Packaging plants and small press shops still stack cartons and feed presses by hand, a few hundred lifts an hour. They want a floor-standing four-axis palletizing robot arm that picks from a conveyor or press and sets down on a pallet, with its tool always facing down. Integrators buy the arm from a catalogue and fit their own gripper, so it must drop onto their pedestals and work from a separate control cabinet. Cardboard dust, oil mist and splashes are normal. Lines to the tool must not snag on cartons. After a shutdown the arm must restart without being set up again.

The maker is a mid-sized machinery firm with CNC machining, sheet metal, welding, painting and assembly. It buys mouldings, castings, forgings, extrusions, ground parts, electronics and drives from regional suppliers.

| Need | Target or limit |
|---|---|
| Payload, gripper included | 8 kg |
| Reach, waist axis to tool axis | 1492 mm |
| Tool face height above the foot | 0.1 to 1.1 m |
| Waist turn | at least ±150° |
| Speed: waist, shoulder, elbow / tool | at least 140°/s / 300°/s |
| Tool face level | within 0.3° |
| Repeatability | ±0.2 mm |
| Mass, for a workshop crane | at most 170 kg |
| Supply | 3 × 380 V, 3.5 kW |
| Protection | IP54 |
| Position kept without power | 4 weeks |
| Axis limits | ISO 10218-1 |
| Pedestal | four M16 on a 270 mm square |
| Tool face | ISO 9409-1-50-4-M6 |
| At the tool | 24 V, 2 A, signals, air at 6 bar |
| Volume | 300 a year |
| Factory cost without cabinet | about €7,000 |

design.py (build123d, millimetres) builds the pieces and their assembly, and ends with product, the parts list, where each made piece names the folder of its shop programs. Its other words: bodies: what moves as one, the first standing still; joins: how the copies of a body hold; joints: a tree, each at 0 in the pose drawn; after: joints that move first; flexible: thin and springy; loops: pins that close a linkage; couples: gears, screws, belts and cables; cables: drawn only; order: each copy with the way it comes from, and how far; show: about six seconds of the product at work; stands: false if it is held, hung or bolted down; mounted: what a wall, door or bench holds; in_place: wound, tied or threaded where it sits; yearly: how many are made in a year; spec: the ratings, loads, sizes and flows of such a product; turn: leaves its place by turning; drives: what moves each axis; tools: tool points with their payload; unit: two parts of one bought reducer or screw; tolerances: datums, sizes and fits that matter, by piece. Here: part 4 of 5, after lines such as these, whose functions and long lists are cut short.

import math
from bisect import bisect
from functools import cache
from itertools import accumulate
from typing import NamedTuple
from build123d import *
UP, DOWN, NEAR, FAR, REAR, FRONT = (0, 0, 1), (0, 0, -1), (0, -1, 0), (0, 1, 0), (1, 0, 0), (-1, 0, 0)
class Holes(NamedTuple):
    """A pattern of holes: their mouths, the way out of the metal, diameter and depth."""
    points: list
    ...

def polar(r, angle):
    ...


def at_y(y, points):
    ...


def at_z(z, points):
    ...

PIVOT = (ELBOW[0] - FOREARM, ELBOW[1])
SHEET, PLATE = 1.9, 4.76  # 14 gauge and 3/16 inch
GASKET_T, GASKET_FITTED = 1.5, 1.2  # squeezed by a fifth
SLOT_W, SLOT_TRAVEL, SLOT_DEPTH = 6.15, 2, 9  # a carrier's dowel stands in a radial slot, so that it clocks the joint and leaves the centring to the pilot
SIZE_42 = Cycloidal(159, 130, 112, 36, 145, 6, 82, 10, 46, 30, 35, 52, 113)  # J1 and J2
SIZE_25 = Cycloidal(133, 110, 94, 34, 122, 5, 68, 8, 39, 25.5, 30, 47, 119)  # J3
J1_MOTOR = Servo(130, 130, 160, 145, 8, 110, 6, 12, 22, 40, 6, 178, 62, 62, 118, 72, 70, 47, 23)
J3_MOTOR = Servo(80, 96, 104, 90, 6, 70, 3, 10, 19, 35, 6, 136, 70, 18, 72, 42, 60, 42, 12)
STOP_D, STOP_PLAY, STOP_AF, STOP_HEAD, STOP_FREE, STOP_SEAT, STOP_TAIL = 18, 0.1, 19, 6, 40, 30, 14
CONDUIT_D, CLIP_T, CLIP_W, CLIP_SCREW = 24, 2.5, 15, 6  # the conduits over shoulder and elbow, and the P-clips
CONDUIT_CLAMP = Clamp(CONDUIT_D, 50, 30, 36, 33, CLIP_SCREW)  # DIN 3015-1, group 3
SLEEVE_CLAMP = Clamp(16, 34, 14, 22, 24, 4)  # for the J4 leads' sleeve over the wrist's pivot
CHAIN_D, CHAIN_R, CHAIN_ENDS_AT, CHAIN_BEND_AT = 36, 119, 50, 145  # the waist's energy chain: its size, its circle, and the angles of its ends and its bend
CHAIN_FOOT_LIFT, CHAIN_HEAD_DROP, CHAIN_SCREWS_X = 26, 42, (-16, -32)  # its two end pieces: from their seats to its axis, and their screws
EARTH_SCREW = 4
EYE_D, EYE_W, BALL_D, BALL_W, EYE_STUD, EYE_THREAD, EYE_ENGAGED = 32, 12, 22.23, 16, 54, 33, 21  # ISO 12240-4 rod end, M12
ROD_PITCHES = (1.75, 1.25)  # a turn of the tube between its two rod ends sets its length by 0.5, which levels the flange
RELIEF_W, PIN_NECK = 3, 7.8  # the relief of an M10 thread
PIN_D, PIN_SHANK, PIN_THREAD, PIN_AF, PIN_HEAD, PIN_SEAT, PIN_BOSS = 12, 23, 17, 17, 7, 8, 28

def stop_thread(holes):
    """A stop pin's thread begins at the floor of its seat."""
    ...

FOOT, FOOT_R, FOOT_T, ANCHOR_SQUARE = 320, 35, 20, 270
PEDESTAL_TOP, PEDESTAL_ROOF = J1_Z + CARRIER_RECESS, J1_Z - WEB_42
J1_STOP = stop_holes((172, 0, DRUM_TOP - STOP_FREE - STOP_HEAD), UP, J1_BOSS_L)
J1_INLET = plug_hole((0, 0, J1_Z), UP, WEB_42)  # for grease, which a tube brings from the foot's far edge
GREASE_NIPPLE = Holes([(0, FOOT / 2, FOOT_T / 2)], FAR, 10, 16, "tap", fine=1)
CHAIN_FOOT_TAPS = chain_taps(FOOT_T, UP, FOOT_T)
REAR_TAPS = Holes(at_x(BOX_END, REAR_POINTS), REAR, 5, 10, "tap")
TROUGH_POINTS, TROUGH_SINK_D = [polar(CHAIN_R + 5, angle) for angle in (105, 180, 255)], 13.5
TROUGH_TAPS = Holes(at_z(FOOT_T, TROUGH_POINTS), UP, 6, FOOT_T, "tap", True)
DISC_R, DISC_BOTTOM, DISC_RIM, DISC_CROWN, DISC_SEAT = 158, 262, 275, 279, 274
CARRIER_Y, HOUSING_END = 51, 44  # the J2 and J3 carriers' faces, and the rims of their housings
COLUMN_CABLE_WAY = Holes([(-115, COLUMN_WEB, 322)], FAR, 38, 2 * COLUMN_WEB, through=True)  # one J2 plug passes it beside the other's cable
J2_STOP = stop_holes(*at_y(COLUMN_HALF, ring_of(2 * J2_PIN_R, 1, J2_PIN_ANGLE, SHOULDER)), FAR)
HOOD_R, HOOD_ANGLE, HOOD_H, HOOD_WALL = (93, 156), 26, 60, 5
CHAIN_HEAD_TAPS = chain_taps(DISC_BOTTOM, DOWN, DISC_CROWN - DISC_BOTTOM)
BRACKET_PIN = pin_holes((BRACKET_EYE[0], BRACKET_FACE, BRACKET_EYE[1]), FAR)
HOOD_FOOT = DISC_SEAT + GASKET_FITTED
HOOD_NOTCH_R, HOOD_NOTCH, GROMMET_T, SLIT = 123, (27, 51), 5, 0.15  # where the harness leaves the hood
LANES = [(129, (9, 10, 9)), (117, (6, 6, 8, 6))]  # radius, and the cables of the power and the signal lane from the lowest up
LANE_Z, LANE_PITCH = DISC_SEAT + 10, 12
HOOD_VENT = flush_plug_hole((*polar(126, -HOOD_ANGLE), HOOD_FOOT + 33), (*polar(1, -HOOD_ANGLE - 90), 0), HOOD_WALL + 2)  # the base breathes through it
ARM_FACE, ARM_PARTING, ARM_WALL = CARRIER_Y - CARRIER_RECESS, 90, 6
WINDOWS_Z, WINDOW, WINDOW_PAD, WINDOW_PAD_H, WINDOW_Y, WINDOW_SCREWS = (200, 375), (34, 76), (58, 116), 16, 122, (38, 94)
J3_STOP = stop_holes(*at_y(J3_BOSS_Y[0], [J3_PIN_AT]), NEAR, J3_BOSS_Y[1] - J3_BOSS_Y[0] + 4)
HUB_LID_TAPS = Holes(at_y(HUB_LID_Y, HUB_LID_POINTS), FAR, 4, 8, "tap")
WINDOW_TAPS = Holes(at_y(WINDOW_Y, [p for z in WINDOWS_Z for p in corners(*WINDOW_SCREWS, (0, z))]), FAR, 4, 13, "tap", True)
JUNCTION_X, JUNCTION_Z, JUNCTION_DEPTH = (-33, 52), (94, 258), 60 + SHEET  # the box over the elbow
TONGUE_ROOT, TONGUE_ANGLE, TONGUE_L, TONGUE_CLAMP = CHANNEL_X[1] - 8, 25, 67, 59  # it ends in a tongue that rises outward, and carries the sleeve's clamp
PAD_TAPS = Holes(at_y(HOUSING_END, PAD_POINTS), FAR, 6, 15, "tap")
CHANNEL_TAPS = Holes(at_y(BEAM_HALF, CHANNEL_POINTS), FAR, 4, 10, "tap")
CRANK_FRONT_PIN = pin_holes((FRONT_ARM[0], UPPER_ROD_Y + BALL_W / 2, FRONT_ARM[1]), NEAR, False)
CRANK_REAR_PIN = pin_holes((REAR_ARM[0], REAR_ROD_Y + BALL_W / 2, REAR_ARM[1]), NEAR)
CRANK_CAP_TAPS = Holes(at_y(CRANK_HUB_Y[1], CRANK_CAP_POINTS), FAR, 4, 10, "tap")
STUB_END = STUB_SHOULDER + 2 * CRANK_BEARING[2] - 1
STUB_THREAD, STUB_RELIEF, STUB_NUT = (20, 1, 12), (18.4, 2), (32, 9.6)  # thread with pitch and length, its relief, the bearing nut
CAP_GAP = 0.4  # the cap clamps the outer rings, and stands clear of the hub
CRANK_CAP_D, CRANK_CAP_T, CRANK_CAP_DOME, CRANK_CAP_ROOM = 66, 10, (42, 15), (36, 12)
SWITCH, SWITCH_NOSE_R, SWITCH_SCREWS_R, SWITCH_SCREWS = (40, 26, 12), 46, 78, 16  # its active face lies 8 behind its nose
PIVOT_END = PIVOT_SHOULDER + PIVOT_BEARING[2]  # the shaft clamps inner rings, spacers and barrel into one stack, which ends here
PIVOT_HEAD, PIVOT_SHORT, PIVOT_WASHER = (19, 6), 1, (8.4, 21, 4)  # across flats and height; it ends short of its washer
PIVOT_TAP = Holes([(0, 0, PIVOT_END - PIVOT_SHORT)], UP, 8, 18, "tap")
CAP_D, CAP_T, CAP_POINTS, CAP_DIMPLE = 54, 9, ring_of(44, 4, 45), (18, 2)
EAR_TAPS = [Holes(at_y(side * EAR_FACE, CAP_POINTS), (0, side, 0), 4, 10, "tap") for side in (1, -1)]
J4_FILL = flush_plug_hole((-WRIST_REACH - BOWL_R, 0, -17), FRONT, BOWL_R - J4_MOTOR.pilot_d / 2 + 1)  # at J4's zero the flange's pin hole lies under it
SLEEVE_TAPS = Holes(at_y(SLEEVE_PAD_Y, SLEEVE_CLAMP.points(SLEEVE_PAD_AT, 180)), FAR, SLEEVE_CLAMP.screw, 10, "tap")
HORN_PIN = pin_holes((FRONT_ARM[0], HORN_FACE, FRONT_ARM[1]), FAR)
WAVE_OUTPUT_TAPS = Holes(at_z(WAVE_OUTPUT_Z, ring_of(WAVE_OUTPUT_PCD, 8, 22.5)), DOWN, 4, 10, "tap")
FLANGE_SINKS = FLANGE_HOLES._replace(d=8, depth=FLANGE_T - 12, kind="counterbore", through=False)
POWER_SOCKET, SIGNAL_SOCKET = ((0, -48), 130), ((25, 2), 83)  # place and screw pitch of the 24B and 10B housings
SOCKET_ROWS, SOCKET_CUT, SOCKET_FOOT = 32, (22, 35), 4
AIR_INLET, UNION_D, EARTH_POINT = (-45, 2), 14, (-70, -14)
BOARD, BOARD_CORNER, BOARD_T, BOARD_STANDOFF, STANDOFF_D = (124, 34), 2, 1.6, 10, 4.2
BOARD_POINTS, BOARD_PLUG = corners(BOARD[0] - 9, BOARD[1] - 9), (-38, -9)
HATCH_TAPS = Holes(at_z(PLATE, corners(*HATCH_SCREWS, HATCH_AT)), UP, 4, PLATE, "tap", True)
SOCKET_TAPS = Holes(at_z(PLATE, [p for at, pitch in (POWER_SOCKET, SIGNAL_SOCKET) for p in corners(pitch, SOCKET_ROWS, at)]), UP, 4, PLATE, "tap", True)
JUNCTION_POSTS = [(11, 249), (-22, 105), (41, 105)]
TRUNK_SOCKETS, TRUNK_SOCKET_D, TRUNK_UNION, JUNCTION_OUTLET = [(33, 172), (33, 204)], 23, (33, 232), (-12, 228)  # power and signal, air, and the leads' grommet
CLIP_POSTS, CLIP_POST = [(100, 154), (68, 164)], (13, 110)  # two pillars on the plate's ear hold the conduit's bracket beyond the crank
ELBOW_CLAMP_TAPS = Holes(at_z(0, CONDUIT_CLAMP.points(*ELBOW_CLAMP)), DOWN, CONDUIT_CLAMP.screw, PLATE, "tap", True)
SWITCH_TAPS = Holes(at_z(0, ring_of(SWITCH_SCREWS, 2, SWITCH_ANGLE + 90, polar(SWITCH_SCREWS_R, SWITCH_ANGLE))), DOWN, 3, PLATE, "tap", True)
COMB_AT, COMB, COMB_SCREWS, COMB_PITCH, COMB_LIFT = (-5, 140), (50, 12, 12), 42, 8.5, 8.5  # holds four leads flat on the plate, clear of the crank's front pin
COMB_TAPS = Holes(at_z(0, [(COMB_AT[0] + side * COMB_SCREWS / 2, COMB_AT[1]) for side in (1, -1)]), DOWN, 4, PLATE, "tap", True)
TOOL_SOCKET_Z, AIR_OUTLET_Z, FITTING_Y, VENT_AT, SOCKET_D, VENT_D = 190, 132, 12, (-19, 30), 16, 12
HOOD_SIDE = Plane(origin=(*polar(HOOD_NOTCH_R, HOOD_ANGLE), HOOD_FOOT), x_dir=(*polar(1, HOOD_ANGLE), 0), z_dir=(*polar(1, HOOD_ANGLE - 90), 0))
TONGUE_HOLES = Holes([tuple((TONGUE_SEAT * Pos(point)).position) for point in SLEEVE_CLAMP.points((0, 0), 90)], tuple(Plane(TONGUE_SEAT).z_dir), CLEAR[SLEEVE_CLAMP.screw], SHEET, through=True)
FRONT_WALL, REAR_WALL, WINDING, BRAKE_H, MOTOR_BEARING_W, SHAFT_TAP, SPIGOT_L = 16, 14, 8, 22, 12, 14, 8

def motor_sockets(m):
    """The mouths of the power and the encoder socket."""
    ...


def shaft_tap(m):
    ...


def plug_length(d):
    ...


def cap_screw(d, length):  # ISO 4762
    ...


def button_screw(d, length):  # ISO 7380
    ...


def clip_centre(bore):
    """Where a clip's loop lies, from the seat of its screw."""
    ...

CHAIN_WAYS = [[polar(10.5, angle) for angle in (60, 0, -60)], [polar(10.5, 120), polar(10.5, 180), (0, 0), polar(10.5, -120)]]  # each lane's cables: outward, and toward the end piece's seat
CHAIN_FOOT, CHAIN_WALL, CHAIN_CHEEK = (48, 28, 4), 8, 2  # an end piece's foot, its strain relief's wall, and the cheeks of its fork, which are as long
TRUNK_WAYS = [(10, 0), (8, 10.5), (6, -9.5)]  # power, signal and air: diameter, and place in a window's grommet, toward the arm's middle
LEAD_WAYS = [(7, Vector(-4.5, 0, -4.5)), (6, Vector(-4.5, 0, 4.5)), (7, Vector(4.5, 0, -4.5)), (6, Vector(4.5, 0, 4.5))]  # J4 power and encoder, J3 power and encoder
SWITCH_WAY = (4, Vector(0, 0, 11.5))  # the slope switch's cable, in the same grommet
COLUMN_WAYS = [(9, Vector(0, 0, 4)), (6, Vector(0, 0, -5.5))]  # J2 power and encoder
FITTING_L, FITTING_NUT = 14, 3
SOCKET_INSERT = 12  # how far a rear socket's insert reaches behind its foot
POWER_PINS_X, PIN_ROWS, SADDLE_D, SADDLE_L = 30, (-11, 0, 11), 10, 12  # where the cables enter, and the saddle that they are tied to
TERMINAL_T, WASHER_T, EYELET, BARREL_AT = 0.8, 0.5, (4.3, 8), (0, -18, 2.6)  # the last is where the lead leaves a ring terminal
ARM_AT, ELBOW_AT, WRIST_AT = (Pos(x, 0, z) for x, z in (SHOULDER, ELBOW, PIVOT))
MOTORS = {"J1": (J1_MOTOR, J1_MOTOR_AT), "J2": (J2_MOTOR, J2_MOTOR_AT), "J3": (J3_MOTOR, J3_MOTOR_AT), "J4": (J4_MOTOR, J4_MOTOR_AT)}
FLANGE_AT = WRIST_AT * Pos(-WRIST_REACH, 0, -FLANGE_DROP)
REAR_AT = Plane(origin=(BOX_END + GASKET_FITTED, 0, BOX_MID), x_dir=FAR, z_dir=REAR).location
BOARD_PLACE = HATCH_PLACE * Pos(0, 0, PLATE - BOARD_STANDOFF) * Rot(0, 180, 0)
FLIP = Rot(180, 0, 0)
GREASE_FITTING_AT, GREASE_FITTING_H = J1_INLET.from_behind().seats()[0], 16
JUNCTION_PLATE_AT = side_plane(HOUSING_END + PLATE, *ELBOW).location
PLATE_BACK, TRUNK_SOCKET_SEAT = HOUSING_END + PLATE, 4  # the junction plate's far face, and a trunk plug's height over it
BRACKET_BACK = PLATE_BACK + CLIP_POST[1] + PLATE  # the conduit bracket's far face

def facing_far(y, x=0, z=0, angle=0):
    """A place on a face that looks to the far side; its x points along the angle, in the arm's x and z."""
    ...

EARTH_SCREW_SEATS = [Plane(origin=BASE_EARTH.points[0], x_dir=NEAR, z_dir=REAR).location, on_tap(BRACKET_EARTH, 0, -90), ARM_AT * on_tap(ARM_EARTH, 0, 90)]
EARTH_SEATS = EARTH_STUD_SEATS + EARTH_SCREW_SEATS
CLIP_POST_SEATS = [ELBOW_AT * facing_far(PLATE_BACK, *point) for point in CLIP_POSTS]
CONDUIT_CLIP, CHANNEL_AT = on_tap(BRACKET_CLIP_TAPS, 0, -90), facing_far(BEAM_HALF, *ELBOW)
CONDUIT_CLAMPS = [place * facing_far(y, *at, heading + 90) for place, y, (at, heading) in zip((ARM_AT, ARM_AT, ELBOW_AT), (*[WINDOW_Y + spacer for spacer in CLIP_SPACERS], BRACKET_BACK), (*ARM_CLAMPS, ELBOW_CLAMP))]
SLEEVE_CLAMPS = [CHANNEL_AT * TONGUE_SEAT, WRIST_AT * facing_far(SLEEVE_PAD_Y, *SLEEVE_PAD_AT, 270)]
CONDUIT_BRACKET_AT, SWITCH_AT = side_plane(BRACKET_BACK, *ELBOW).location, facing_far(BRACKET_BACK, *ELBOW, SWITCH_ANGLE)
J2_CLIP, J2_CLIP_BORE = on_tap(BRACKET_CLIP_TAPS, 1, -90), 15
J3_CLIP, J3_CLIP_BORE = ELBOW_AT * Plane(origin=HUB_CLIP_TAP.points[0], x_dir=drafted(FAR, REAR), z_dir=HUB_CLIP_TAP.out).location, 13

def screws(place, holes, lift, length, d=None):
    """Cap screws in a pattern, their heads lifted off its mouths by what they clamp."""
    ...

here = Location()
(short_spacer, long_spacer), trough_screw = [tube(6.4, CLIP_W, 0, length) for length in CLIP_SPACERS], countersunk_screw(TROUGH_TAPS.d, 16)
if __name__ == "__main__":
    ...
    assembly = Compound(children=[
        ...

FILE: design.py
        *screws(CONDUIT_BRACKET_AT, ELBOW_CLAMP_TAPS, CONDUIT_CLAMP.high, 45),  # Conduit clamp screw
        *screws(CONDUIT_BRACKET_AT, SWITCH_TAPS, SWITCH[2], 16),  # Switch screw
        *screws(CHANNEL_AT, TONGUE_HOLES.from_behind(), 0, 30, SLEEVE_CLAMP.screw),  # Sleeve clamp screw
        *screws(WRIST_AT, SLEEVE_TAPS, SLEEVE_CLAMP.high, 30),  # Sleeve clamp screw
        *[seat * trough_screw for seat in TROUGH_TAPS.seats(PLATE - (TROUGH_SINK_D - 2.24 * TROUGH_TAPS.d) / 2)],  # Trough screw
        *screws(here, CHAIN_FOOT_TAPS, PLATE + CHAIN_FOOT[2], 20),  # Chain screw
        *screws(here, CHAIN_HEAD_TAPS, CHAIN_FOOT[2], 20),  # Chain screw
        *screws(ELBOW_AT, CRANK_CAP_TAPS, CAP_GAP + CRANK_CAP_T + SHEET, 20),  # Crank cap screw
        *[screw for taps in EAR_TAPS for screw in screws(WRIST_AT, taps, CAP_T, 16)],  # Wrist cap screw
        facing_far(PIVOT_END + PIVOT_WASHER[2], *PIVOT) * button_screw(PIVOT_TAP.d, 20),  # Wrist shaft screw-1
        *screws(FLANGE_AT, FLANGE_SINKS, -FLANGE_SINKS.depth, 20, 4),  # Flange screw
        *screws(ARM_AT, HUB_LID_TAPS, GASKET_FITTED + SHEET, 10),  # Cover screw
        *screws(ARM_AT, WINDOW_TAPS, GASKET_FITTED + SHEET, 10),  # Cover screw
        *screws(ELBOW_AT, CHANNEL_TAPS, SHEET, 10),  # Cover screw
        *screws(ELBOW_AT, PAD_TAPS, PLATE, 16),  # Thread-locked plate screw
        *[seat * Pos(0, 0, -PLATE) * FLIP * cap_screw(CLIP_SCREW, 16) for seat in CLIP_POST_SEATS],  # Thread-locked plate screw
        *[seat * Pos(0, 0, CLIP_POST[1] + PLATE) * cap_screw(CLIP_SCREW, 16) for seat in CLIP_POST_SEATS],  # Thread-locked plate screw
        *screws(ELBOW_AT, Holes(at_y(HOUSING_END, JUNCTION_POSTS), FAR, 4, 0), PLATE, 10),  # Thread-locked box screw
        *screws(here, REAR_TAPS, GASKET_FITTED + PLATE, 12),  # Rear plate screw
        *screws(REAR_AT, SOCKET_TAPS, SOCKET_FOOT, 8),  # Socket screw
        *screws(REAR_AT, HATCH_TAPS, GASKET_FITTED + PLATE, 12),  # Hatch screw
        *screws(BOARD_PLACE, Holes(at_z(BOARD_T, BOARD_POINTS), UP, 3, 0), 0, 8),  # Board screw
        *[seat * Pos(0, 0, WASHER_T + TERMINAL_T) * cap_screw(EARTH_SCREW, 8) for seat in EARTH_SCREW_SEATS],  # Earth screw
        *screws(JUNCTION_PLATE_AT, COMB_TAPS, COMB[2], 16),  # Lead clamp screw
    ])


# ================================================================ product
ORANGE, BLACK, GREY = "#ec7a48 paint", "#2b2c2d paint", "#777b7d paint"
IRON, DUCTILE, A356, AL6061 = "cast iron", "ductile iron", "aluminium A356", "aluminium 6061-T6"  # the foundry delivers its A356 castings aged to T6
C45, CRMO, S235, S355, DC01, NBR = "steel C45", "alloy steel 42CrMo4", "mild steel S235", "structural steel S355", "steel DC01", "rubber NBR"


def thread(male, d, pitch, z0, z1, place=Location()):
    return {"male": male, "d": d, "pitch": pitch, "from": list((place * Pos(0, 0, z0)).position), "to": list((place * Pos(0, 0, z1)).position)}


def made(rows):
    return {name: {"folder": name.lower().replace(" ", "_"), "material": material, "finish": finish, **({"threads": threads} if threads else {})} for name, material, finish, *threads in rows}


def bought(name, material, finish, grams, *threads):
    return {"bought": name, "material": material, "finish": finish, "grams": grams, **({"threads": list(threads)} if threads else {})}


def motor_pieces(axis, rating, grams):
    m, name = MOTORS[axis][0], f"AC servo motor {rating}, thermal protector, 23-bit multi-turn absolute encoder"
    sockets = [thread(True, m.socket_d, 1, 0, SPIGOT_L, socket.location) for socket in motor_sockets(m)]
    parts = (("housing", "aluminium", "#0c0c0d paint", sockets), ("stator", "electrical steel and copper", "copper", []), ("rotor", "steel and magnets", "steel", shaft_tap(m).threads()),
             ("brake", "steel", "blackened steel", []), ("encoder", "FR4 and plastic", "green plastic", []), ("bearing", "bearing steel", "steel", []))
    return {f"{axis} motor {part}": bought(name, material, finish, mass, *threads) for (part, material, finish, threads), mass in zip(parts, grams)}


def reducer_pieces(size, r, name, grams):
    parts = (("case", "blackened steel", []), ("carrier", "steel", r.carrier_holes.threads()), ("cycloid disc", "steel", []), ("crankshaft", "steel", []), ("main bearing", "steel", []), ("seal", "black rubber", []), ("input gear", "steel", []))
    return {f"{size} reducer {part}": bought(name, "rubber FKM" if part == "seal" else "bearing steel", finish, mass, *threads) for (part, finish, threads), mass in zip(parts, grams)}


def copies(name, first, last=None):
    return [f"{name}-{k}" for k in (range(first, last + 1) if last else range(1, first + 1))]


def one(*names):
    return [f"{name}-1" for name in names]


def pairs(*names):
    return [copy for name in names for copy in copies(name, 2)]


def motor_fixed(axis):
    return one(*[f"{axis} motor {part}" for part in ("housing", "stator", "brake", "encoder")]) + copies(f"{axis} motor bearing", 2)


def case_side(size, n=1):
    return [f"{size} reducer case-{n}", f"{size} reducer seal-{n}", *copies(f"{size} reducer main bearing", 2 * n - 1, 2 * n)]


def carrier_side(size, n=1):
    return [f"{size} reducer carrier-{n}", *copies(f"{size} reducer cycloid disc", 2 * n - 1, 2 * n), *copies(f"{size} reducer crankshaft", 3 * n - 2, 3 * n)]


def fit(at, d, band, position=0):
    """A fitted bore or spigot, by a point on its axis."""
    return {"at": list(at), "d": d, "size": band, "ra": 1.6, **({"position": position} if position else {})}


def dowel_fits(holes):
    return [fit(Vector(p) - Vector(holes.out) * (holes.depth - 3), holes.d, "H7", DOWEL_POSITION) for p in holes.points]


def slot_fits(reducer, place):
    """The two flanks of the slot for a carrier's dowel."""
    return [{"at": list((place * Pos(side * SLOT_W / 2, reducer.dowel_r, -SLOT_DEPTH / 2)).position), "place": SLOT_FLANK} for side in (1, -1)]


def pin_fit(holes):
    return fit(Vector(holes[1].points[0]) - Vector(holes[1].out) * 3, PIN_D, "H7")


def fits(datum, *features):
    """The face that a piece seats on, and its fitted features."""
    return {"general": "ISO 2768-mK", "datums": [list(datum)], "features": list(features)}


COAXIAL, DOWEL_POSITION = 0.03, 0.08  # what the reducers ask between their pilot and their motor's; a dowel's hole from the pilot beside it, cut in the same set-up
SLOT_FLANK = 0.06  # so a slot is never narrower than its dowel


def drive_bores(axis):
    seats = ((SIZE_42.seat + 4, SIZE_42.body_d, "H7", COAXIAL), (SIZE_42.motor_at - 3, J1_MOTOR.pilot_d, "H7", COAXIAL), (SIZE_42.motor_at - 11, SIZE_42.seal_d, "H8"))
    return [fit((axis * Pos(0, 0, z)).position, *seat) for z, *seat in seats]


def put(what, way=None, travel=60):
    return {"put": [what] if isinstance(what, str) else what, **({"from": list(way), "travel": travel} if way else {})}


def group(name, *steps):
    return {"group": name, "steps": list(steps)}


def grease_plug(n, way):
    return put(f"Sealing ring-{n}", way), put(f"Grease plug-{n}", way)


def reducer_steps(name, size, n, axis, way):
    """A reducer takes its dowel and its two O-rings on the bench; way is its output side."""
    return group(name, put([*case_side(size, n), *carrier_side(size, n), f"{size} reducer input gear-{n}"]), put(f"Carrier dowel-{axis}", way),
                 put(f"Carrier O-ring-{axis}", way, 20), put(f"{size} pilot O-ring-{n}", [-v for v in way], 80))


def rod_steps(name, rod, n, way):
    """way is the end with the coarse thread."""
    back = [-v for v in way]
    return group(name, put(rod), put(f"Lock nut-{n}", way), put([f"Rod end-{n}", f"Rod end ball-{n}"], way), put(f"Fine lock nut-{n}", back), put([f"Fine rod end-{n}", f"Fine rod end ball-{n}"], back))


def stop_steps(n, way):
    """The sleeve goes on from the pin's threaded end."""
    return group(f"stop {n}", put(f"Stop pin-{n}"), put(f"Stop buffer-{n}", [-v for v in way], 100)), put(f"@stop {n}", way)


def rod_ends(n):
    return [f"{name}-{n}" for name in ("Rod end", "Fine rod end", "Lock nut", "Fine lock nut")]


def earth_point(n, fastener):
    return [f"Toothed washer-{n}", f"Earth terminal-{n}", fastener]


def motor_step(axis, way):
    return put([*motor_fixed(axis), f"{axis} motor rotor-1"], way, 120)


WAVE_UNIT = "strain wave reducer unit, size 20, 50 to 1, 25 N m, with crossed roller output bearing"
ROD_END, FINE_ROD_END = (f"rod end {size}, male, right-hand, bore 12, 19 kN" for size in ("M12", "M12x1.25"))
AIR_UNION, TOOL_SOCKET, VENT = "push-in bulkhead union for 6 mm air tube, M14x1", "8-pole tool socket M12, 30 V, 2 A, with an M16x1.5 shank", "sintered breather M12x1"
# Every screw, rod pin and stop pin goes in with medium thread lock, which also seals the through threads; the earth points have toothed washers instead.
SCREWS = {"Large carrier screw": "M10x30", "Small carrier screw": "M8x25", "Large case screw": "M6x30", "Small case screw": "M5x30", "Wave unit screw": "M4x16", "Large motor screw": "M8x25", "J3 motor screw": "M6x20",
          "J4 motor screw": "M5x16", "Input screw": "M5x30", "Long input screw": "M5x45", "Adapter screw": "M6x20", "Bracket screw": "M10x25", "Dog screw": "M8x35", "Hood screw": "M6x65", "Crank shaft screw": "M6x20",
          "Clip screw": "M6x10", "Short spacer screw": "M6x70", "Long spacer screw": "M6x90", "Conduit clamp screw": "M6x45", "Sleeve clamp screw": "M4x30", "Switch screw": "M3x16", "Chain screw": "M6x20", "Hatch screw": "M4x12",
          "Crank cap screw": "M4x20", "Wrist cap screw": "M4x16", "Flange screw": "M4x20", "Cover screw": "M4x10", "Thread-locked plate screw": "M6x16", "Thread-locked box screw": "M4x10",
          "Rear plate screw": "M5x12", "Socket screw": "M4x8", "Board screw": "M3x8", "Earth screw": "M4x8", "Lead clamp screw": "M4x16"}
J4_POINT, UNDER_TONGUE = list(FLANGE_AT.position), list(Plane(SLEEVE_CLAMPS[0]).z_dir)
CRANK_BALLS, WRIST_BALLS = (f"deep groove ball bearing {size}-2RS, sealed on both sides and greased for life" for size in (6005, 6003))


# ---------------------------------------------------------------- harness
BEND = 3.4  # a cable's bend radius, in diameters
POWER, SIGNAL, AIR, EARTH, GREASE, SHEATH = "#1d1d1f rubber", "#2f3134 rubber", "#26282b plastic", "#8fae2a plastic", "#e6e2d3 plastic", "#1b1b1c plastic"


def laid(d, *runs):
    """The stations of a cable that is laid through corner points, each corner rounded: a body, a point and a heading."""
    bodies, points = zip(*[(body, Vector(point)) for body, *run in runs for point in run])
    legs = [b - a for a, b in zip(points, points[1:])]
    bends = [0, *[math.tan(math.radians(a.get_angle(b)) / 2) for a, b in zip(legs, legs[1:])], 0]
    stations = [(bodies[0], points[0], legs[0].normalized())]
    for k in range(1, len(legs)):
        back = min(BEND * d * max(1, bends[k]), *[legs[i].length * bends[k] / (bends[i] + bends[i + 1]) for i in (k - 1, k)])
        stations += [(bodies[k], points[k] + leg.normalized() * (side * back), leg.normalized()) for side, leg in ((-1, legs[k - 1]), (1, legs[k]))]
    return [*stations, (bodies[-1], points[-1], legs[-1].normalized())]


def cable(d, finish, *runs):
    """A run is a body with the corners that move with it, or a list of stations."""
    stations, loose = [], []
    for run in runs:
        if isinstance(run, list):
            stations += (laid(d, *loose, run[0][:2]) if loose else []) + run
            loose = [run[-1][:2]]
        else:
            loose.append(run)
    stations += [] if isinstance(runs[-1], list) else laid(d, *loose)
    apart = [a for a, b in zip(stations, stations[1:]) if (a[1] - b[1]).length > 1] + stations[-1:]
    return {"d": d, "finish": finish, "through": [[body, list(point), list(way)] for body, point, way in apart]}


def inside(sheath, across, offset, before, after):
    """A cable's runs through a chain or conduit, off its middle line, with a corner in line with each end. across gives the offset's first direction at a point."""
    stations = [(body, point + side * offset[0] + way.cross(side) * offset[1], way) for body, point, way in sheath for side in [way.cross(across(point)).cross(way).normalized()]]
    (first, start, into), (last, end, out) = stations[0], stations[-1]
    return (first, start - into * before), stations, (last, end + out * after)


def shifted(by, *points):
    return [Vector(p) + Vector(by) for p in points]


def on_forearm(*points):
    return ("forearm", *shifted(ELBOW_AT.position, *points))


def on_lower_arm(*points):
    return ("lower arm", *shifted(ARM_AT.position, *points))


def plug_tail(axis, k, straight):
    """The last two corners of a cable: in line with its plug, and on it. k is 0 for power, 1 for the encoder."""
    m, place = MOTORS[axis]
    return [(place * motor_sockets(m)[k].location * Pos(0, 0, plug_length(m.socket_d) + length)).position for length in (straight, 0)]


def behind_plate(point, depth):
    return (REAR_AT * Pos(*point, PLATE - depth)).position


def gripped(body, middle, along):
    """Stations in a clip or clamp, at distances from its middle; they head the way in which these are listed."""
    way = Plane(middle).y_dir
    return [(body, middle.position + way * at, way * math.copysign(1, along[-1] - along[0])) for at in along]


def in_clip(body, clip, bore, *along):
    return gripped(body, clip * Pos(clip_centre(bore)), along)


def in_clamp(body, seat, c):
    """From one mouth to the other."""
    return gripped(body, seat * Pos(0, 0, c.high / 2), (-c.along / 2, c.along / 2))


def bowed(body, place, point, heading):
    """A station amid a free span; its heading is an angle in the arm's x and z, and a rise toward the far side."""
    x, z = polar(1, heading[0])
    return body, place.position + Vector(point), Vector(x, heading[1], z).normalized()


def chain_stations():
    """The chain lies on the trough's floor, rolls over in a bend that goes round at half the waist's speed, and comes back over the shelf."""
    low, high = FOOT_T + PLATE + CHAIN_D / 2, DISC_BOTTOM - CHAIN_HEAD_DROP
    radius, angles = (high - low) / 2, [CHAIN_ENDS_AT + (CHAIN_BEND_AT - CHAIN_ENDS_AT) * k / 3 for k in range(4)]

    def station(body, angle, z, rolled):
        onward, up = polar(1, rolled)
        return body, Vector(*polar(CHAIN_R, angle), z), Vector(*polar(onward, angle + 90), up)

    bend = [station("base", CHAIN_BEND_AT + math.degrees(out / CHAIN_R), low + radius - down, rolled) for rolled in (45, 90, 135) for down, out in [polar(radius, rolled)]]
    return [station("base", CHAIN_ENDS_AT, FOOT_T + PLATE + CHAIN_FOOT_LIFT, 0), *[station("base", angle, low, 0) for angle in angles[1:]], *bend, *[station("turntable", angle, high, 180) for angle in angles[::-1]]]


CHAIN = chain_stations()
# Each conduit is set in its clamps to a free length, with which it crosses its joint near the axis and keeps its bend radius over the whole range:
# the shoulder's 315 long, to 89; the elbow's 330, to 85; the wrist's sleeve 200, to 54. They are divisible, and close round the cables
SHOULDER_CONDUIT = [*in_clip("turntable", CONDUIT_CLIP, CONDUIT_D, -14, 14), bowed("turntable", ARM_AT, (24, 143, -46), (126, 0.15)), *in_clamp("lower arm", CONDUIT_CLAMPS[0], CONDUIT_CLAMP)]
ELBOW_CONDUIT = [*in_clamp("lower arm", CONDUIT_CLAMPS[1], CONDUIT_CLAMP), bowed("lower arm", ELBOW_AT, (27, 181, -82), (106, 0)), *in_clamp("forearm", CONDUIT_CLAMPS[2], CONDUIT_CLAMP)]
WRIST_SLEEVE = [*in_clamp("forearm", SLEEVE_CLAMPS[0], SLEEVE_CLAMP), bowed("forearm", WRIST_AT, (66, 75, -6), (180, 0.16)), *in_clamp("wrist", SLEEVE_CLAMPS[1], SLEEVE_CLAMP)]
CONDUIT_WAYS = [(0, -4.4), (4.2, 3.9), (-4.4, 3.6), (-6.6, -2.2)]  # power, signal, air and earth


def in_conduit(conduit, k, before, after):
    return inside(conduit, lambda point: Vector(FAR), CONDUIT_WAYS[k], before, after)


def waist_loop(lane, k, start):
    """From a rear socket round a service loop, which lets the plate come 150 out, through the chain, and up through the disc and the hood's grommet."""
    r, high, (outward, to_seat), upper = LANES[lane][0], LANE_Z + k * LANE_PITCH, CHAIN_WAYS[lane][k], DISC_BOTTOM - CHAIN_HEAD_DROP + 12 - (10, 8)[lane] * k
    turn, beyond = ((HOOD_SIDE.location * Pos(r - HOOD_NOTCH_R, high - HOOD_FOOT, depth)).position for depth in (13, -14))
    loop = [(188, start.Y, start.Z), (188, -72, start.Z), (124, -72, start.Z)] if start.Y > 0 else [(201, start.Y, start.Z), (198, -86, start.Z), (108, -84, 104)]
    return [("base", start, *loop, (CHAIN_R + outward + 2, 5, 58 - to_seat + 20 * lane)), *inside(CHAIN, lambda point: Vector(point.X, point.Y), (outward, to_seat), 30, 30), ("turntable", *[(turn.X, 5 - k * LANE_PITCH, z) for z in (upper, high)], turn, beyond)]


def trunk(k, *end):
    """In a conduit over the shoulder, up inside the lower arm from window to window, and in a conduit behind the crank to the junction plate."""
    (lower, upper), along = WINDOWS_Z, TRUNK_WAYS[k][1]
    (before, over_shoulder, out), (into, over_elbow, after) = in_conduit(SHOULDER_CONDUIT, k, (70, 38, 54)[k], 8), in_conduit(ELBOW_CONDUIT, k, 14, (30, 52, 74)[k])
    lane, (low, high) = ARM_PARTING - 2 + 0.85 * along, (conduit[0][1].Y + along for conduit in (SHOULDER_CONDUIT[::-1], ELBOW_CONDUIT))
    turns = [(0, low, lower + along), (0, lane, lower + along), (0, lane, upper - along), (0, high, upper - along)]
    return [before, over_shoulder, out, on_lower_arm(*turns), into, over_elbow, after, on_forearm(*end)]


def to_junction(k):
    """The trunk's last two corners: in line with its plug or union, and on it."""
    (x, z), y = (*TRUNK_SOCKETS, TRUNK_UNION)[k], PLATE_BACK + (TRUNK_SOCKET_SEAT + plug_length(TRUNK_SOCKET_D) if k < 2 else 12)
    return (x, max(y + 4 * TRUNK_WAYS[k][0] + 4, BRACKET_BACK), z), (x, y, z)


def to_column(k, offset):
    """Through the clip on the bracket and the grommet in the column."""
    by, (x, _, z) = COLUMN_WAYS[k][1], COLUMN_CABLE_WAY.points[0]
    before, held, _ = inside(in_clip("turntable", J2_CLIP, J2_CLIP_BORE, -8, 8), lambda point: Vector(FAR), (offset, 0), 58 + 3 * offset, 0)
    return before, held, ("turntable", (x, held[0][1].Y, z + by.Z), (x, -72, z + by.Z))


def from_trunk_socket(k):
    """Lead k of four turns round inside the junction box, leaves by its grommet, and goes down the plate through the clamp."""
    by, flat, (socket_x, socket_z), depth = LEAD_WAYS[k][1], PLATE_BACK + COMB_LIFT, TRUNK_SOCKETS[k % 2], (-6, 10)[k % 2]
    x, z, lane = JUNCTION_OUTLET[0] + by.X, JUNCTION_OUTLET[1] + by.Z, COMB_AT[0] + (k - 1.5) * COMB_PITCH
    return [(socket_x + by.X, SOCKET_BACK, socket_z + by.X / 2), (socket_x + by.X, depth + by.X, socket_z + by.X / 2), (x, depth + by.X, z), (x, 97 + by.Z, z), (lane, flat, COMB_AT[1] + 32), (lane, flat, 92 + 7 * abs(k - 1.5))]


def elbow_lead(k, offset):
    """Over the lug and down the hub's back, through a clip on the near side of the stop pin's path."""
    before, held, after = inside(in_clip("forearm", J3_CLIP, J3_CLIP_BORE, 8, -8), lambda point: Vector(REAR), (offset, 0), 100, 26 + offset)
    return on_forearm(*from_trunk_socket(2 + k), (86 + offset, 57, 108 + offset)), before, held, after, on_forearm((84 + offset, -50, -26 + 14 * k)), ("forearm", *plug_tail("J3", k, 35))


def wrist_lead(k, by):
    """Round the hub, along the forearm under the channel cover and its tongue, in the sleeve over the wrist's pivot, and up behind the horn."""
    before, sleeved, after = inside(WRIST_SLEEVE, lambda point: Vector(FAR), ((3, 0), (-3.5, 0))[k], TONGUE_CLAMP - 7, 24)
    return [on_forearm(*from_trunk_socket(k), *shifted(by, (-84, 58, 84), (-116, 56, 36), (-118, 14, 0), (-250, 14, 0))), before, sleeved, after,
            ("wrist", *shifted(WRIST_AT.position, (-66, 80 - 8 * k, 50 - 6 * k), (-48, 42 - 2 * k, 90 - 14 * k)), *plug_tail("J4", k, 30 + 12 * k))]


def switch_lead():
    """From the slope switch's tail over the crank, and into the junction box through the leads' grommet."""
    d, by = SWITCH_WAY
    x, z = JUNCTION_OUTLET[0] + by.X, JUNCTION_OUTLET[1] + by.Z
    tail = [(SWITCH_AT * Pos(SWITCH_NOSE_R + SWITCH[0] + length, 0, SWITCH[2] / 2)).position for length in (0, 16)]
    return ("forearm", *tail), on_forearm((0, 168, 124), (x, 120, z), (x, 22, z), (SIGNAL_X - 2, 22, SIGNAL_Z + 9), (SIGNAL_X - 2, SOCKET_BACK, SIGNAL_Z + 9))


def from_earth_point(n, straight):
    """The first two corners of an earth lead: on its ring terminal, and in line with it."""
    return [(EARTH_SEATS[n] * Pos(Vector(BARREL_AT) + Vector(0, -length, WASHER_T))).position for length in (0, straight)]


def into_socket(socket, x, straight):
    return [behind_plate((socket[0][0] + x, socket[0][1]), SOCKET_INSERT + length) for length in (straight, 0)]


POWER_PINS = [behind_plate((POWER_SOCKET[0][0] + POWER_PINS_X, POWER_SOCKET[0][1] + z), SOCKET_INSERT) for z in PIN_ROWS]
SIGNAL_PINS = [behind_plate((SIGNAL_SOCKET[0][0], SIGNAL_SOCKET[0][1] + z), SOCKET_INSERT) for z in PIN_ROWS]
FITTING_END, SOCKET_BACK = JUNCTION_X[0] + FITTING_L, PLATE_BACK - FITTING_L
(POWER_X, POWER_Z), (SIGNAL_X, SIGNAL_Z) = TRUNK_SOCKETS

# The controller stands in a cabinet of its own: 3 x 380 V, 3.5 kW, with four servo drivers, the 24 V supply and the two-channel stop circuit,
# which cuts the drivers' torque and drops the brakes. It fuses every rail below, and its two cables plug into the sockets of the rear plate.
# Rail                 source                    volts      amps (lasting, peak)   reaches
# J1 phases U V W      driver 1                  380 AC     5, 15                  J1 power cable, 4 x 1.5 mm2 and a brake pair
# J2 phases U V W      driver 2                  380 AC     4, 12                  J2 power cable, 4 x 1.5 mm2 and a brake pair
# J3 phases U V W      driver 3                  380 AC     2.3, 7                 power trunk, 11 x 0.75 mm2, power socket on the junction plate (12 poles), J3 power lead
# J4 phases U V W      driver 4                  380 AC     1.3, 4                 power trunk, the same socket, J4 power lead
# brakes J1 to J4      a relay on each driver    24 DC      0.8, 0.8, 0.5, 0.3     the brake pair of each power cable
# encoders J1 to J4    each driver's input       5 DC       0.15 each              J1 and J2 encoder cables; screened signal trunk, signal socket on the junction plate (19 poles), J3 and J4 encoder leads
# encoder back-up      battery board             3.6 DC     0.0001 each            battery lead, signal socket, a pair in each encoder cable; a capacitor bridges 5 minutes while the cell is changed.
#                                                                                  In the signal trunk it has one core for each encoder, and returns on that encoder's 0 V core
# tool                 controller's I/O          24 DC      2                      signal trunk (7 cores), tool lead, tool socket
# slope switch         the stop circuit          24 DC      0.05                   the signal trunk's 24 V pair; its two outputs return through the trunk, one to each channel, and stop the drives
#                                                                                  within 4 degrees at jog speed. A key switch in the cabinet bridges it, at jog speed and with the enabling switch held
# earth                the cabinet's earth bar                                     power socket, leads to rear plate and base, a core in each power cable to its motor and so to turntable, forearm and wrist,
#                                                                                  a lead over the shoulder from bracket to lower arm, a lead to the junction plate; covers and hood are bonded by their screws
# air                  the user's main           6 bar                             air tube from the rear union to the union on the junction box, always under pressure: the tool carries its own bistable valve
# grease               a hand gun                                                  J1 by the foot's nipple and its tube, out at the boss's plug; J2 (one plug under the hub cover), J3 and J4 between their two plugs
# Signal socket on the junction plate: 1 to 5 J3's encoder (5 V, 0 V, data +, data -, back-up +), 6 to 10 J4's, 11 and 12 the 24 V pair, 13 to 17 the tool's signals, 18 and 19 the slope switch's outputs
# Each encoder reports its motor's thermal protector to the driver. The chain and the loops at the other joints are drawn through fixed stations
CABLES = [
    cable(9, POWER, *waist_loop(0, 2, POWER_PINS[2]), ("turntable", (96, 100, 345), *plug_tail("J1", 0, 35))),  # J1 power
    cable(6, SIGNAL, *waist_loop(1, 3, SIGNAL_PINS[2]), ("turntable", (90, 82, 345), (104, 36, 378), *plug_tail("J1", 1, 25))),  # J1 encoder
    cable(9, POWER, *waist_loop(0, 0, POWER_PINS[0]), *to_column(0, 3), ("turntable", (-76, -58, 395), *plug_tail("J2", 0, 33))),  # J2 power
    cable(6, SIGNAL, *waist_loop(1, 0, SIGNAL_PINS[0]), *to_column(1, -4.5), ("turntable", *plug_tail("J2", 1, 30))),  # J2 encoder
    cable(10, POWER, *waist_loop(0, 1, POWER_PINS[1]), *trunk(0, *to_junction(0))),  # power trunk
    cable(8, SIGNAL, *waist_loop(1, 2, SIGNAL_PINS[1]), *trunk(1, *to_junction(1))),  # signal trunk
    cable(6, AIR, *waist_loop(1, 1, behind_plate(AIR_INLET, FITTING_L)), *trunk(2, *to_junction(2))),  # air tube
    cable(7, POWER, *elbow_lead(0, -3)),  # J3 power
    cable(6, SIGNAL, *elbow_lead(1, 3.5)),  # J3 encoder
    cable(7, POWER, *wrist_lead(0, Vector(-4, 1, 4.5))),  # J4 power
    cable(6, SIGNAL, *wrist_lead(1, Vector(4, -1, -4.5))),  # J4 encoder
    cable(SWITCH_WAY[0], SIGNAL, *switch_lead()),  # slope switch
    # the next two lie in loops, so that the junction box can be drawn off its plate
    cable(5, SIGNAL, on_forearm(*[(x, FITTING_Y, TOOL_SOCKET_Z) for x in (FITTING_END, 0)], (0, 18, 140), (44, 18, 140), *[(SIGNAL_X + 8, y, SIGNAL_Z - 5) for y in (14, SOCKET_BACK)])),  # tool lead
    cable(6, AIR, on_forearm(*[(TRUNK_UNION[0], y, TRUNK_UNION[1]) for y in (SOCKET_BACK, -10)], (45, -10, 116), (8, FITTING_Y, AIR_OUTLET_Z), (FITTING_END, FITTING_Y, AIR_OUTLET_Z))),  # air to the tool
    cable(4, SIGNAL, ("base", *[(BOARD_PLACE * Pos(*BOARD_PLUG, z)).position for z in (BOARD_T, 34)], (196, 80, 150), (170, 70, 135), *into_socket(SIGNAL_SOCKET, 21, 54))),  # battery lead, with slack for the hatch
    cable(4, EARTH, ("base", *from_earth_point(0, 18), behind_plate((-30, -18), SOCKET_INSERT + 24), *into_socket(POWER_SOCKET, -30, 24))),  # earth, rear plate
    cable(4, EARTH, ("base", *from_earth_point(2, 22), (203, -86, 95), (150, -86, 40), (150, -42, 40), (200, -42, 40), *into_socket(POWER_SOCKET, -42, 24))),  # earth, base
    cable(4, EARTH, ("forearm", *from_earth_point(1, 16)), on_forearm(*[(POWER_X, y, POWER_Z - 8) for y in (2, SOCKET_BACK)])),  # earth, junction plate

    cable(4, EARTH, ("turntable", *from_earth_point(3, 24)), *in_conduit(SHOULDER_CONDUIT, 3, 28, 34), on_lower_arm((-52, 132, 162)), ("lower arm", *from_earth_point(4, 16)[::-1])),  # earth, lower arm
    cable(6, GREASE, ("base", (0, FOOT / 2 - FITTING_L, FOOT_T / 2), (0, 0, FOOT_T / 2), (0, 0, PEDESTAL_ROOF - GREASE_FITTING_H))),  # J1 grease tube
    # the waist's rotary energy chain: square polyamide links that open, bend to 80 upward and to 119 sideways, and stop against sagging. It runs in the trough,
    # and spans 200 at the most from the shelf to its bend; it is drawn round
    cable(CHAIN_D, SHEATH, CHAIN),
    cable(CONDUIT_D, SHEATH, SHOULDER_CONDUIT),  # corrugated polyamide conduit
    cable(CONDUIT_D, SHEATH, ELBOW_CONDUIT),
    cable(SLEEVE_CLAMP.bore, SHEATH, WRIST_SLEEVE),
]

product = {
    "name": "Four-axis palletizing robot arm",
    "yearly": 300,
    "pieces": {
        **made([
            ("Base", IRON, BLACK, *stop_thread(J1_STOP)), ("Turntable", DUCTILE, ORANGE, *stop_thread(J2_STOP)), ("Rod bracket", DUCTILE, ORANGE, *BRACKET_PIN[0].threads()), ("Cable hood", A356, "#55585c paint"), ("Stop dog", C45, "zinc steel"),
            ("Hood gasket", NBR, "black rubber"), ("Harness grommet", NBR, "black rubber"),
            ("Lower arm", DUCTILE, ORANGE, *stop_thread(J3_STOP)), ("Hub cover", DC01, ORANGE), ("Window cover", DC01, ORANGE), ("Hub gasket", NBR, "black rubber"), ("Window gasket", NBR, "black rubber"),
            ("Forearm", A356, ORANGE), ("Channel cover", DC01, ORANGE), ("Elbow motor adapter", AL6061, ORANGE), ("Junction plate", S235, GREY), ("Junction gasket", NBR, "black rubber"), ("Junction box", DC01, GREY),
            ("Crank shaft", C45, "zinc steel", thread(True, *STUB_THREAD[:2], STUB_END + STUB_RELIEF[1], STUB_END + STUB_THREAD[2])), ("Bell crank", A356, ORANGE, *CRANK_FRONT_PIN[0].threads(), *CRANK_REAR_PIN[0].threads()), ("Crank cap", AL6061, ORANGE),
            ("Rear rod", S355, "blackened steel"), ("Upper rod", S355, "blackened steel"),
            ("Rod pin", CRMO, "zinc steel", thread(True, 10, 1.5, -PIN_SHANK - RELIEF_W, -PIN_SHANK - PIN_THREAD)), ("Stop pin", S355, "zinc steel", thread(True, 10, 1.5, -STOP_SEAT - RELIEF_W, -STOP_SEAT - STOP_TAIL)),
            ("Wrist", A356, ORANGE, *HORN_PIN[0].threads()), ("Wrist shaft", C45, "blackened steel"), ("Wrist spacer", C45, "blackened steel"), ("Wrist cap", AL6061, "aluminium"), ("Tool flange", C45, "zinc steel"),
            ("Rear plate", S235, BLACK), ("Rear gasket", NBR, "black rubber"), ("Battery hatch", S235, BLACK), ("Hatch gasket", NBR, "black rubber"), ("Battery board", "FR4", "green plastic"),
            ("Trough floor", S235, "zinc steel"), ("Trough wall", DC01, "zinc steel"), ("Trough liner", DC01, "zinc steel"), ("Trough shelf", DC01, "zinc steel"), ("Conduit bracket", S235, ORANGE), ("Slope vane", DC01, ORANGE),
        ]),
        **motor_pieces("J1", "130 frame, 2 kW, 6.4 N m, 3000 rpm, 24 V brake 12 N m", (2700, 4300, 2500, 1100, 60, 110)),
        **motor_pieces("J2", "130 frame, 1.5 kW, 4.8 N m, 3000 rpm, 24 V brake 12 N m", (2100, 2400, 1500, 1100, 60, 110)),
        **motor_pieces("J3", "80 frame, 750 W, 2.4 N m, 3000 rpm, 24 V brake 3.2 N m", (750, 1150, 750, 420, 50, 70)),
        **motor_pieces("J4", "60 frame, 400 W, 1.27 N m, 3000 rpm, 24 V brake 1.3 N m", (420, 620, 420, 240, 40, 35)),
        # power and encoder plugs of one size have different inserts and keys, but are listed as one piece
        "Large cable plug": bought("keyed circular cable plug M23, 630 V, 30 A", "zinc", "#0c0c0d paint", 110, thread(False, J1_MOTOR.socket_d, 1, 0, SPIGOT_L + 1)),
        "Small cable plug": bought("keyed circular cable plug M12, 630 V, 8 A", "zinc", "#0c0c0d paint", 25, thread(False, J3_MOTOR.socket_d, 1, 0, SPIGOT_L + 1)),
        **reducer_pieces("Large", SIZE_42, "two-stage cycloidal reducer, size 42, 121 to 1, 412 N m, angular contact main bearings for 1660 N m", (1950, 2350, 430, 190, 210, 20, 220)),
        **reducer_pieces("Small", SIZE_25, "two-stage cycloidal reducer, size 25, 121 to 1, 245 N m, angular contact main bearings for 784 N m", (1250, 1450, 240, 150, 160, 15, 160)),
        "Circular spline housing": bought(WAVE_UNIT, "ductile iron", "steel", 480),
        "Crossed roller bearing": bought(WAVE_UNIT, "bearing steel", "steel", 110),
        "Flexspline": bought(WAVE_UNIT, "alloy steel", "steel", 300, *WAVE_OUTPUT_TAPS.threads()),
        "Wave generator": bought(WAVE_UNIT, "bearing steel", "steel", 250),
        "Large input seal": bought("rotary shaft seal 35 x 52 x 7, type A, fkm", "rubber FKM", "black rubber", 17),
        "Small input seal": bought("rotary shaft seal 30 x 47 x 7, type A, fkm", "rubber FKM", "black rubber", 15),
        "Waist seal": bought("axial lip seal ring 293 x 301 x 5, nbr", "rubber", "black rubber", 20),
        "Large pilot O-ring": {"bought": "ORING 127x2"}, "Small pilot O-ring": {"bought": "ORING 107x2"}, "Carrier O-ring": {"bought": "ORING 50x2"},
        "Wave unit O-ring": {"bought": "ORING 69x2"}, "Flange O-ring": {"bought": "ORING 18x2"},
        "Sealing ring": bought("sealing ring DIN7603 A 10 x 13.5, copper", "copper", "copper", 1),
        "Grease plug": bought("screw plug DIN908 M10x1, steel, hexagon socket 5", "mild steel S235", "zinc steel", 7.3, thread(True, 10, 1, -1.5, -8)),
        "Crank bearing inner ring": bought(CRANK_BALLS, "bearing steel", "steel", 28), "Crank bearing outer ring": bought(CRANK_BALLS, "bearing steel", "steel", 52),
        "Wrist bearing inner ring": bought(WRIST_BALLS, "bearing steel", "steel", 13), "Wrist bearing outer ring": bought(WRIST_BALLS, "bearing steel", "steel", 27),
        "Rod end": bought(ROD_END, "zinc steel", "zinc steel", 59, thread(True, 12, 1.75, -EYE_STUD, EYE_THREAD - EYE_STUD)),
        "Rod end ball": bought(ROD_END, "bearing steel", "chrome", 26),
        "Fine rod end": bought(FINE_ROD_END, "zinc steel", "zinc steel", 59, thread(True, 12, ROD_PITCHES[1], -EYE_STUD, EYE_THREAD - EYE_STUD)),
        "Fine rod end ball": bought(FINE_ROD_END, "bearing steel", "chrome", 26),
        "Wrist shim": bought("shim ring 30 x 35 x 0.5, from a set in steps of 0.05", "steel", "steel", 1),
        "Lock nut": {"bought": "ISO4035 M12"}, "Fine lock nut": {"bought": "ISO4035 M12x1.25"},
        "Bracket dowel": {"bought": "ISO2338 8x20"}, "Dog dowel": {"bought": "ISO2338 8x20"}, "Flange dowel": {"bought": "ISO2338 4x10"}, "Carrier dowel": {"bought": "ISO2338 6x16"},
        "Wrist shaft screw": {"bought": "ISO7380 M8x20"}, "Wrist shaft washer": bought("heavy washer DIN 7349, 8.4 x 21 x 4", "steel", "zinc steel", 9),
        "Eyebolt thread plug": {"bought": "ISO4026 M12x12", "finish": ORANGE},
        "Slope switch": bought("inductive safety switch 12 x 26 x 40, PL d, 24 V, two safe outputs, assured range 3.2 mm, IP67, with its cable", "PBT-GF30", "black plastic", 30),
        "Breather plug": bought("headless sintered breather plug M8x1, 5 long, hexagon socket 4", "stainless steel", "steel", 1, thread(True, HOOD_VENT.d, HOOD_VENT.pitch, 0, -HOOD_WALL)),
        "Stop buffer": bought("polyurethane buffer sleeve 18 x 30 x 39, 90 Shore A", "TPU", "#d9773f plastic", 21),
        "Bearing nut": bought("self-locking slotted bearing nut M20x1, 32 x 9.6", "steel", "zinc steel", 30, thread(False, *STUB_THREAD[:2], 0, STUB_NUT[1])),
        "Flush grease plug": bought("headless sealing plug DIN 906 M8x1, 8 long, steel, hexagon socket 4", "steel", "blackened steel", 2, thread(True, J4_FILL.d, J4_FILL.pitch, 0, -8)),
        **{name: bought(f"rubber-lined P-clip for {bore} mm, for one M6 screw", "zinc steel", "zinc steel", grams) for name, bore, grams in (("Conduit clip", CONDUIT_D, 18), ("J2 cable clip", J2_CLIP_BORE, 12), ("J3 cable clip", J3_CLIP_BORE, 11))},
        "Conduit clamp": bought("split clamp DIN 3015-1, group 3, for a 24 mm conduit and two M6 screws", "aluminium", "aluminium", 100),
        "Sleeve clamp": bought("split clamp for a 16 mm conduit and two M4 screws", "PA6-GF30", "black plastic", 9),
        "Sleeve clamp nut": {"bought": "ISO4032 M4"}, "Trough screw": {"bought": "ISO10642 M6x16"},
        "Short clip spacer": bought("spacer sleeve 6.4 x 15 x 20", "steel", "zinc steel", 23), "Long clip spacer": bought("spacer sleeve 6.4 x 15 x 40", "steel", "zinc steel", 45),
        "Clip post": bought("steel pillar, 110 long, 13 across flats, tapped M6 at both ends", "steel", "zinc steel", 105, thread(False, CLIP_SCREW, 1, 0, 15), thread(False, CLIP_SCREW, 1, CLIP_POST[1], CLIP_POST[1] - 15)),
        "Chain foot": bought("split end bracket with strain relief for a 36 x 36 rotary energy chain, low foot", "PA6-GF30", "black plastic", 28),
        "Chain head": bought("split end bracket with strain relief for a 36 x 36 rotary energy chain, high foot", "PA6-GF30", "black plastic", 37),
        "Grease fitting": bought("straight compression fitting for 6 mm tube, M10x1, with a sealant-coated thread", "brass, nickel plated", "nickel", 16, thread(True, J1_INLET.d, J1_INLET.pitch, 0, -FITTING_L)),
        "Grease nipple": bought("grease nipple M10x1 with a port for 6 mm tube", "steel", "zinc steel", 16, thread(True, GREASE_NIPPLE.d, GREASE_NIPPLE.pitch, 0, -FITTING_L)),
        "Trunk grommet": bought("split multi-cable grommet, grooved for a 30 x 44 hole in 2 mm sheet, for cables of 10, 8 and 6", "rubber", "black rubber", 10),
        "Lead grommet": bought("slit multi-cable grommet with strain relief for a 32 mm hole, for two cables of 7, two of 6 and one of 4", "rubber", "black rubber", 8),
        "Column grommet": bought("slit multi-cable grommet with strain relief for a 38 mm hole, for cables of 9 and 6", "rubber", "black rubber", 20),
        "Lead clamp": bought("split cable clamp for four cables of 6 to 7, for two M4 screws", "PA6", "black plastic", 7),
        "Cable tie": {**bought("cable tie, a toothed band 4.8 x 1.2", "PA6", "black plastic", 0.6), "flexible": True},
        "Hood sealing washer": bought("sealing ring DIN7603 A 6 x 10, tinned copper", "copper", "tin", 0.4),  # on bare seats, so that the screws bond the hood
        "Slot grommet": bought("rubber edge grommet for a slot of 32 x 76", "rubber", "black rubber", 6),
        # sockets, unions, nipple and breather come with their own face seals, and clinch parts are set in sealant; neither is drawn
        "Power socket": bought("heavy-duty bulkhead socket, size 24B, 24 poles and earth, 500 V, 16 A, with strain relief saddle", "aluminium", "#55585a paint", 260),
        "Signal socket": bought("heavy-duty bulkhead socket, size 10B, 42 poles and earth, 250 V, 10 A, with strain relief saddle", "aluminium", "#55585a paint", 170),
        "Air union": bought(AIR_UNION, "brass, nickel plated", "nickel", 22, thread(True, UNION_D, 1, 0, -FITTING_L)),
        "Union nut": bought("hex lock nut M14x1, 17 across flats, 3 high", "brass, nickel plated", "nickel", 3, thread(False, UNION_D, 1, 0, FITTING_NUT)),
        "Tool socket": bought(TOOL_SOCKET, "brass, nickel plated", "nickel", 21, thread(True, SOCKET_D, 1.5, 0, -FITTING_L)),
        "Tool socket nut": bought("hex lock nut M16x1.5, 19 across flats, 3 high", "brass, nickel plated", "nickel", 3, thread(False, SOCKET_D, 1.5, 0, FITTING_NUT)),
        "Vent plug": bought(VENT, "sintered polyethylene", "dark grey plastic", 4, thread(True, VENT_D, 1, 0, -FITTING_L)),
        "Vent plug nut": bought("hex lock nut M12x1, 15 across flats, 3 high", "brass, nickel plated", "nickel", 2, thread(False, VENT_D, 1, 0, FITTING_NUT)),
        # the power and the signal socket have different inserts and keys, and carry their leads as crimped tails; they are listed as one piece
        "Trunk socket": bought("keyed circular bulkhead socket M23, 630 V, with a screen contact", "zinc", "nickel", 60, thread(True, TRUNK_SOCKET_D, 1, 0, -FITTING_L), thread(True, TRUNK_SOCKET_D, 1, TRUNK_SOCKET_SEAT, TRUNK_SOCKET_SEAT + SPIGOT_L)),
        "Trunk socket nut": bought("hex lock nut M23x1, 26 across flats, 3 high", "brass, nickel plated", "nickel", 4, thread(False, TRUNK_SOCKET_D, 1, 0, FITTING_NUT)),
        "Box stud": {"bought": "STUD M4x10", "finish": GREY},
        "Box standoff": bought("brass pillar, 60 long, 7 across flats, tapped M4 at both ends", "brass", "brass", 17, thread(False, 4, 0.7, 0, 10), thread(False, 4, 0.7, JUNCTION_DEPTH - SHEET, JUNCTION_DEPTH - SHEET - 10)),
        "Board standoff": {"bought": "STANDOFF M3x10"},
        "Earth stud": {"bought": "STUD M4x12"}, "Earth nut": {"bought": "ISO4032 M4"},
        "Earth terminal": bought("ring terminal M4, 2.5 mm2", "copper", "tin", 1),
        "Toothed washer": bought("toothed lock washer DIN 6798 A 4.3", "spring steel", "zinc steel", 0.15),
        **{name: {"bought": f"ISO4762 {size}"} for name, size in SCREWS.items()},
    },
    "bodies": {
        "base": ["Base-1"],
        "turntable": [*one("Turntable", "Rod bracket", "Cable hood", "Hood gasket", "Harness grommet", "Slot grommet", "Column grommet", "Breather plug", "Stop dog", "Dog dowel", "Rod pin", "Rod end ball",
                           "Sealing ring", "Grease plug", "Flush grease plug", "Eyebolt thread plug", "Chain head", "Conduit clip", "J2 cable clip"), *motor_fixed("J1"), *motor_fixed("J2"), *case_side("Large", 1), *case_side("Large", 2),
                      *copies("Large cable plug", 4), *copies("Large input seal", 2), *copies("Large pilot O-ring", 2), *copies("Bracket dowel", 2), "Stop pin-2", "Stop buffer-2", *earth_point(4, "Earth screw-2"),
                      *copies("Large case screw", 32), *copies("Large motor screw", 8), *copies("Bracket screw", 2), *copies("Dog screw", 2), *copies("Hood screw", 2), *copies("Hood sealing washer", 2),
                      *copies("Clip screw", 2), *copies("Chain screw", 3, 4)],
        "lower arm": [*one("Lower arm", "Hub cover", "Hub gasket", "Crank shaft", "Bearing nut"), *pairs("Short clip spacer", "Long clip spacer", "Short spacer screw", "Long spacer screw"), *copies("Window cover", 2), *copies("Window gasket", 2),
                      *carrier_side("Large", 2), *carrier_side("Small"), *copies("Carrier dowel", 2, 3), "Stop pin-3", "Stop buffer-3", *copies("Carrier O-ring", 2, 3), "Sealing ring-2", "Grease plug-2", "Eyebolt thread plug-2",
                      *copies("Crank bearing inner ring", 2), *copies("Trunk grommet", 2), *copies("Conduit clamp", 2), *earth_point(5, "Earth screw-3"),
                      *copies("Large carrier screw", 10, 18), *copies("Small carrier screw", 9), *copies("Crank shaft screw", 6), *copies("Cover screw", 12)],
        "forearm": [*one("Forearm", "Channel cover", "Elbow motor adapter", "Junction plate", "Junction gasket", "Junction box", "Wrist shaft", "Wrist shaft washer", "Wrist shaft screw", "Small input seal", "Conduit bracket", "Slope switch",
                         "Tool socket", "Tool socket nut", "Vent plug", "Vent plug nut", "Lead grommet", "Lead clamp", "Sleeve clamp", "J3 cable clip"), *motor_fixed("J3"), *case_side("Small"), *copies("Small cable plug", 2),
                    *copies("Small pilot O-ring", 2), "Sealing ring-3", "Grease plug-3", "Flush grease plug-2", *copies("Wrist bearing inner ring", 2), *copies("Wrist spacer", 2), "Conduit clamp-3", "Clip screw-3",
                    *pairs("Clip post", "Conduit clamp screw", "Switch screw", "Sleeve clamp screw", "Sleeve clamp nut"),
                    *copies("Trunk socket", 2), *copies("Trunk socket nut", 2), *copies("Large cable plug", 5, 6), *copies("Air union", 2, 3), *copies("Union nut", 2, 3), "Earth stud-2", *earth_point(2, "Earth nut-2"),
                    *copies("Lead clamp screw", 2), *copies("Box stud", 3), *copies("Box standoff", 3), *copies("Small case screw", 16),
                    *copies("J3 motor screw", 4), *copies("Adapter screw", 16), *copies("Cover screw", 13, 18), *copies("Thread-locked plate screw", 6), *copies("Thread-locked box screw", 3)],
        "crank": [*one("Bell crank", "Crank cap", "Slope vane"), *copies("Crank bearing outer ring", 2), *copies("Crank cap screw", 4), *copies("Rod pin", 2, 3), "Fine rod end ball-1", "Rod end ball-2"],
        "rear rod": ["Rear rod-1", *rod_ends(1)],
        "upper rod": ["Upper rod-1", *rod_ends(2)],
        "wrist": [*one("Wrist", "Wave unit O-ring", "Circular spline housing", "Crossed roller bearing"), *motor_fixed("J4"), *copies("Small cable plug", 3, 4), *copies("Wrist cap", 2), *copies("Wrist bearing outer ring", 2),
                  "Rod pin-4", "Fine rod end ball-2", "Sleeve clamp-2", *copies("Sleeve clamp screw", 3, 4), "Large input seal-3", *copies("Flush grease plug", 3, 4), *copies("Wrist shim", 2), *copies("Wave unit screw", 8), *copies("J4 motor screw", 4), *copies("Wrist cap screw", 8)],
        "flange": [*one("Tool flange", "Flexspline", "Flange O-ring", "Flange dowel"), *copies("Flange screw", 8)],
        "J1 rotor": one("J1 motor rotor", "Large reducer input gear", "Input screw"),
        "J2 rotor": ["J2 motor rotor-1", "Large reducer input gear-2", "Input screw-2"],
        "J3 rotor": one("J3 motor rotor", "Small reducer input gear", "Long input screw"),
        "J4 rotor": ["J4 motor rotor-1", "Wave generator-1", "Input screw-3"],
    },
    "joins": [
        *[[seal, "Turntable-1", "press"] for seal in copies("Large input seal", 2)], ["Small input seal-1", "Elbow motor adapter-1", "press"], ["Large input seal-3", "Wrist-1", "press"],
        *[[f"Stop buffer-{k}", f"Stop pin-{k}", "press"] for k in (1, 2, 3)], *[[pin, "Rod bracket-1", "press"] for pin in copies("Bracket dowel", 2)],
        ["Dog dowel-1", "Stop dog-1", "press"], ["Flange dowel-1", "Flexspline-1", "glue"],
        *[[pin, seat, "glue"] for pin, seat in zip(copies("Carrier dowel", 3), (*copies("Large reducer carrier", 2), "Small reducer carrier-1"))],  # with retaining compound
        *[[plug, wall, "press"] for plug, wall in zip(copies("Trunk grommet", 2), copies("Window cover", 2))],
        ["Lead grommet-1", "Junction plate-1", "press"], ["Column grommet-1", "Turntable-1", "press"], ["Junction gasket-1", "Junction plate-1", "glue"],
        ["Trough wall-1", "Trough floor-1", "weld"], ["Trough shelf-1", "Trough wall-1", "weld"], ["Trough liner-1", "Trough shelf-1", "weld"],
        ["Cable tie-1", "Power socket-1", "tie"], ["Cable tie-2", "Signal socket-1", "tie"],
        ["Harness grommet-1", "Cable hood-1", "glue"], ["Slot grommet-1", "Turntable-1", "press"], ["Waist seal-1", "Base-1", "glue"],
        *[[stud, "Junction box-1", "press"] for stud in copies("Box stud", 3)], *[[post, "Battery hatch-1", "press"] for post in copies("Board standoff", 4)],
        ["Earth stud-1", "Rear plate-1", "press"], ["Earth stud-2", "Junction plate-1", "press"],
    ],
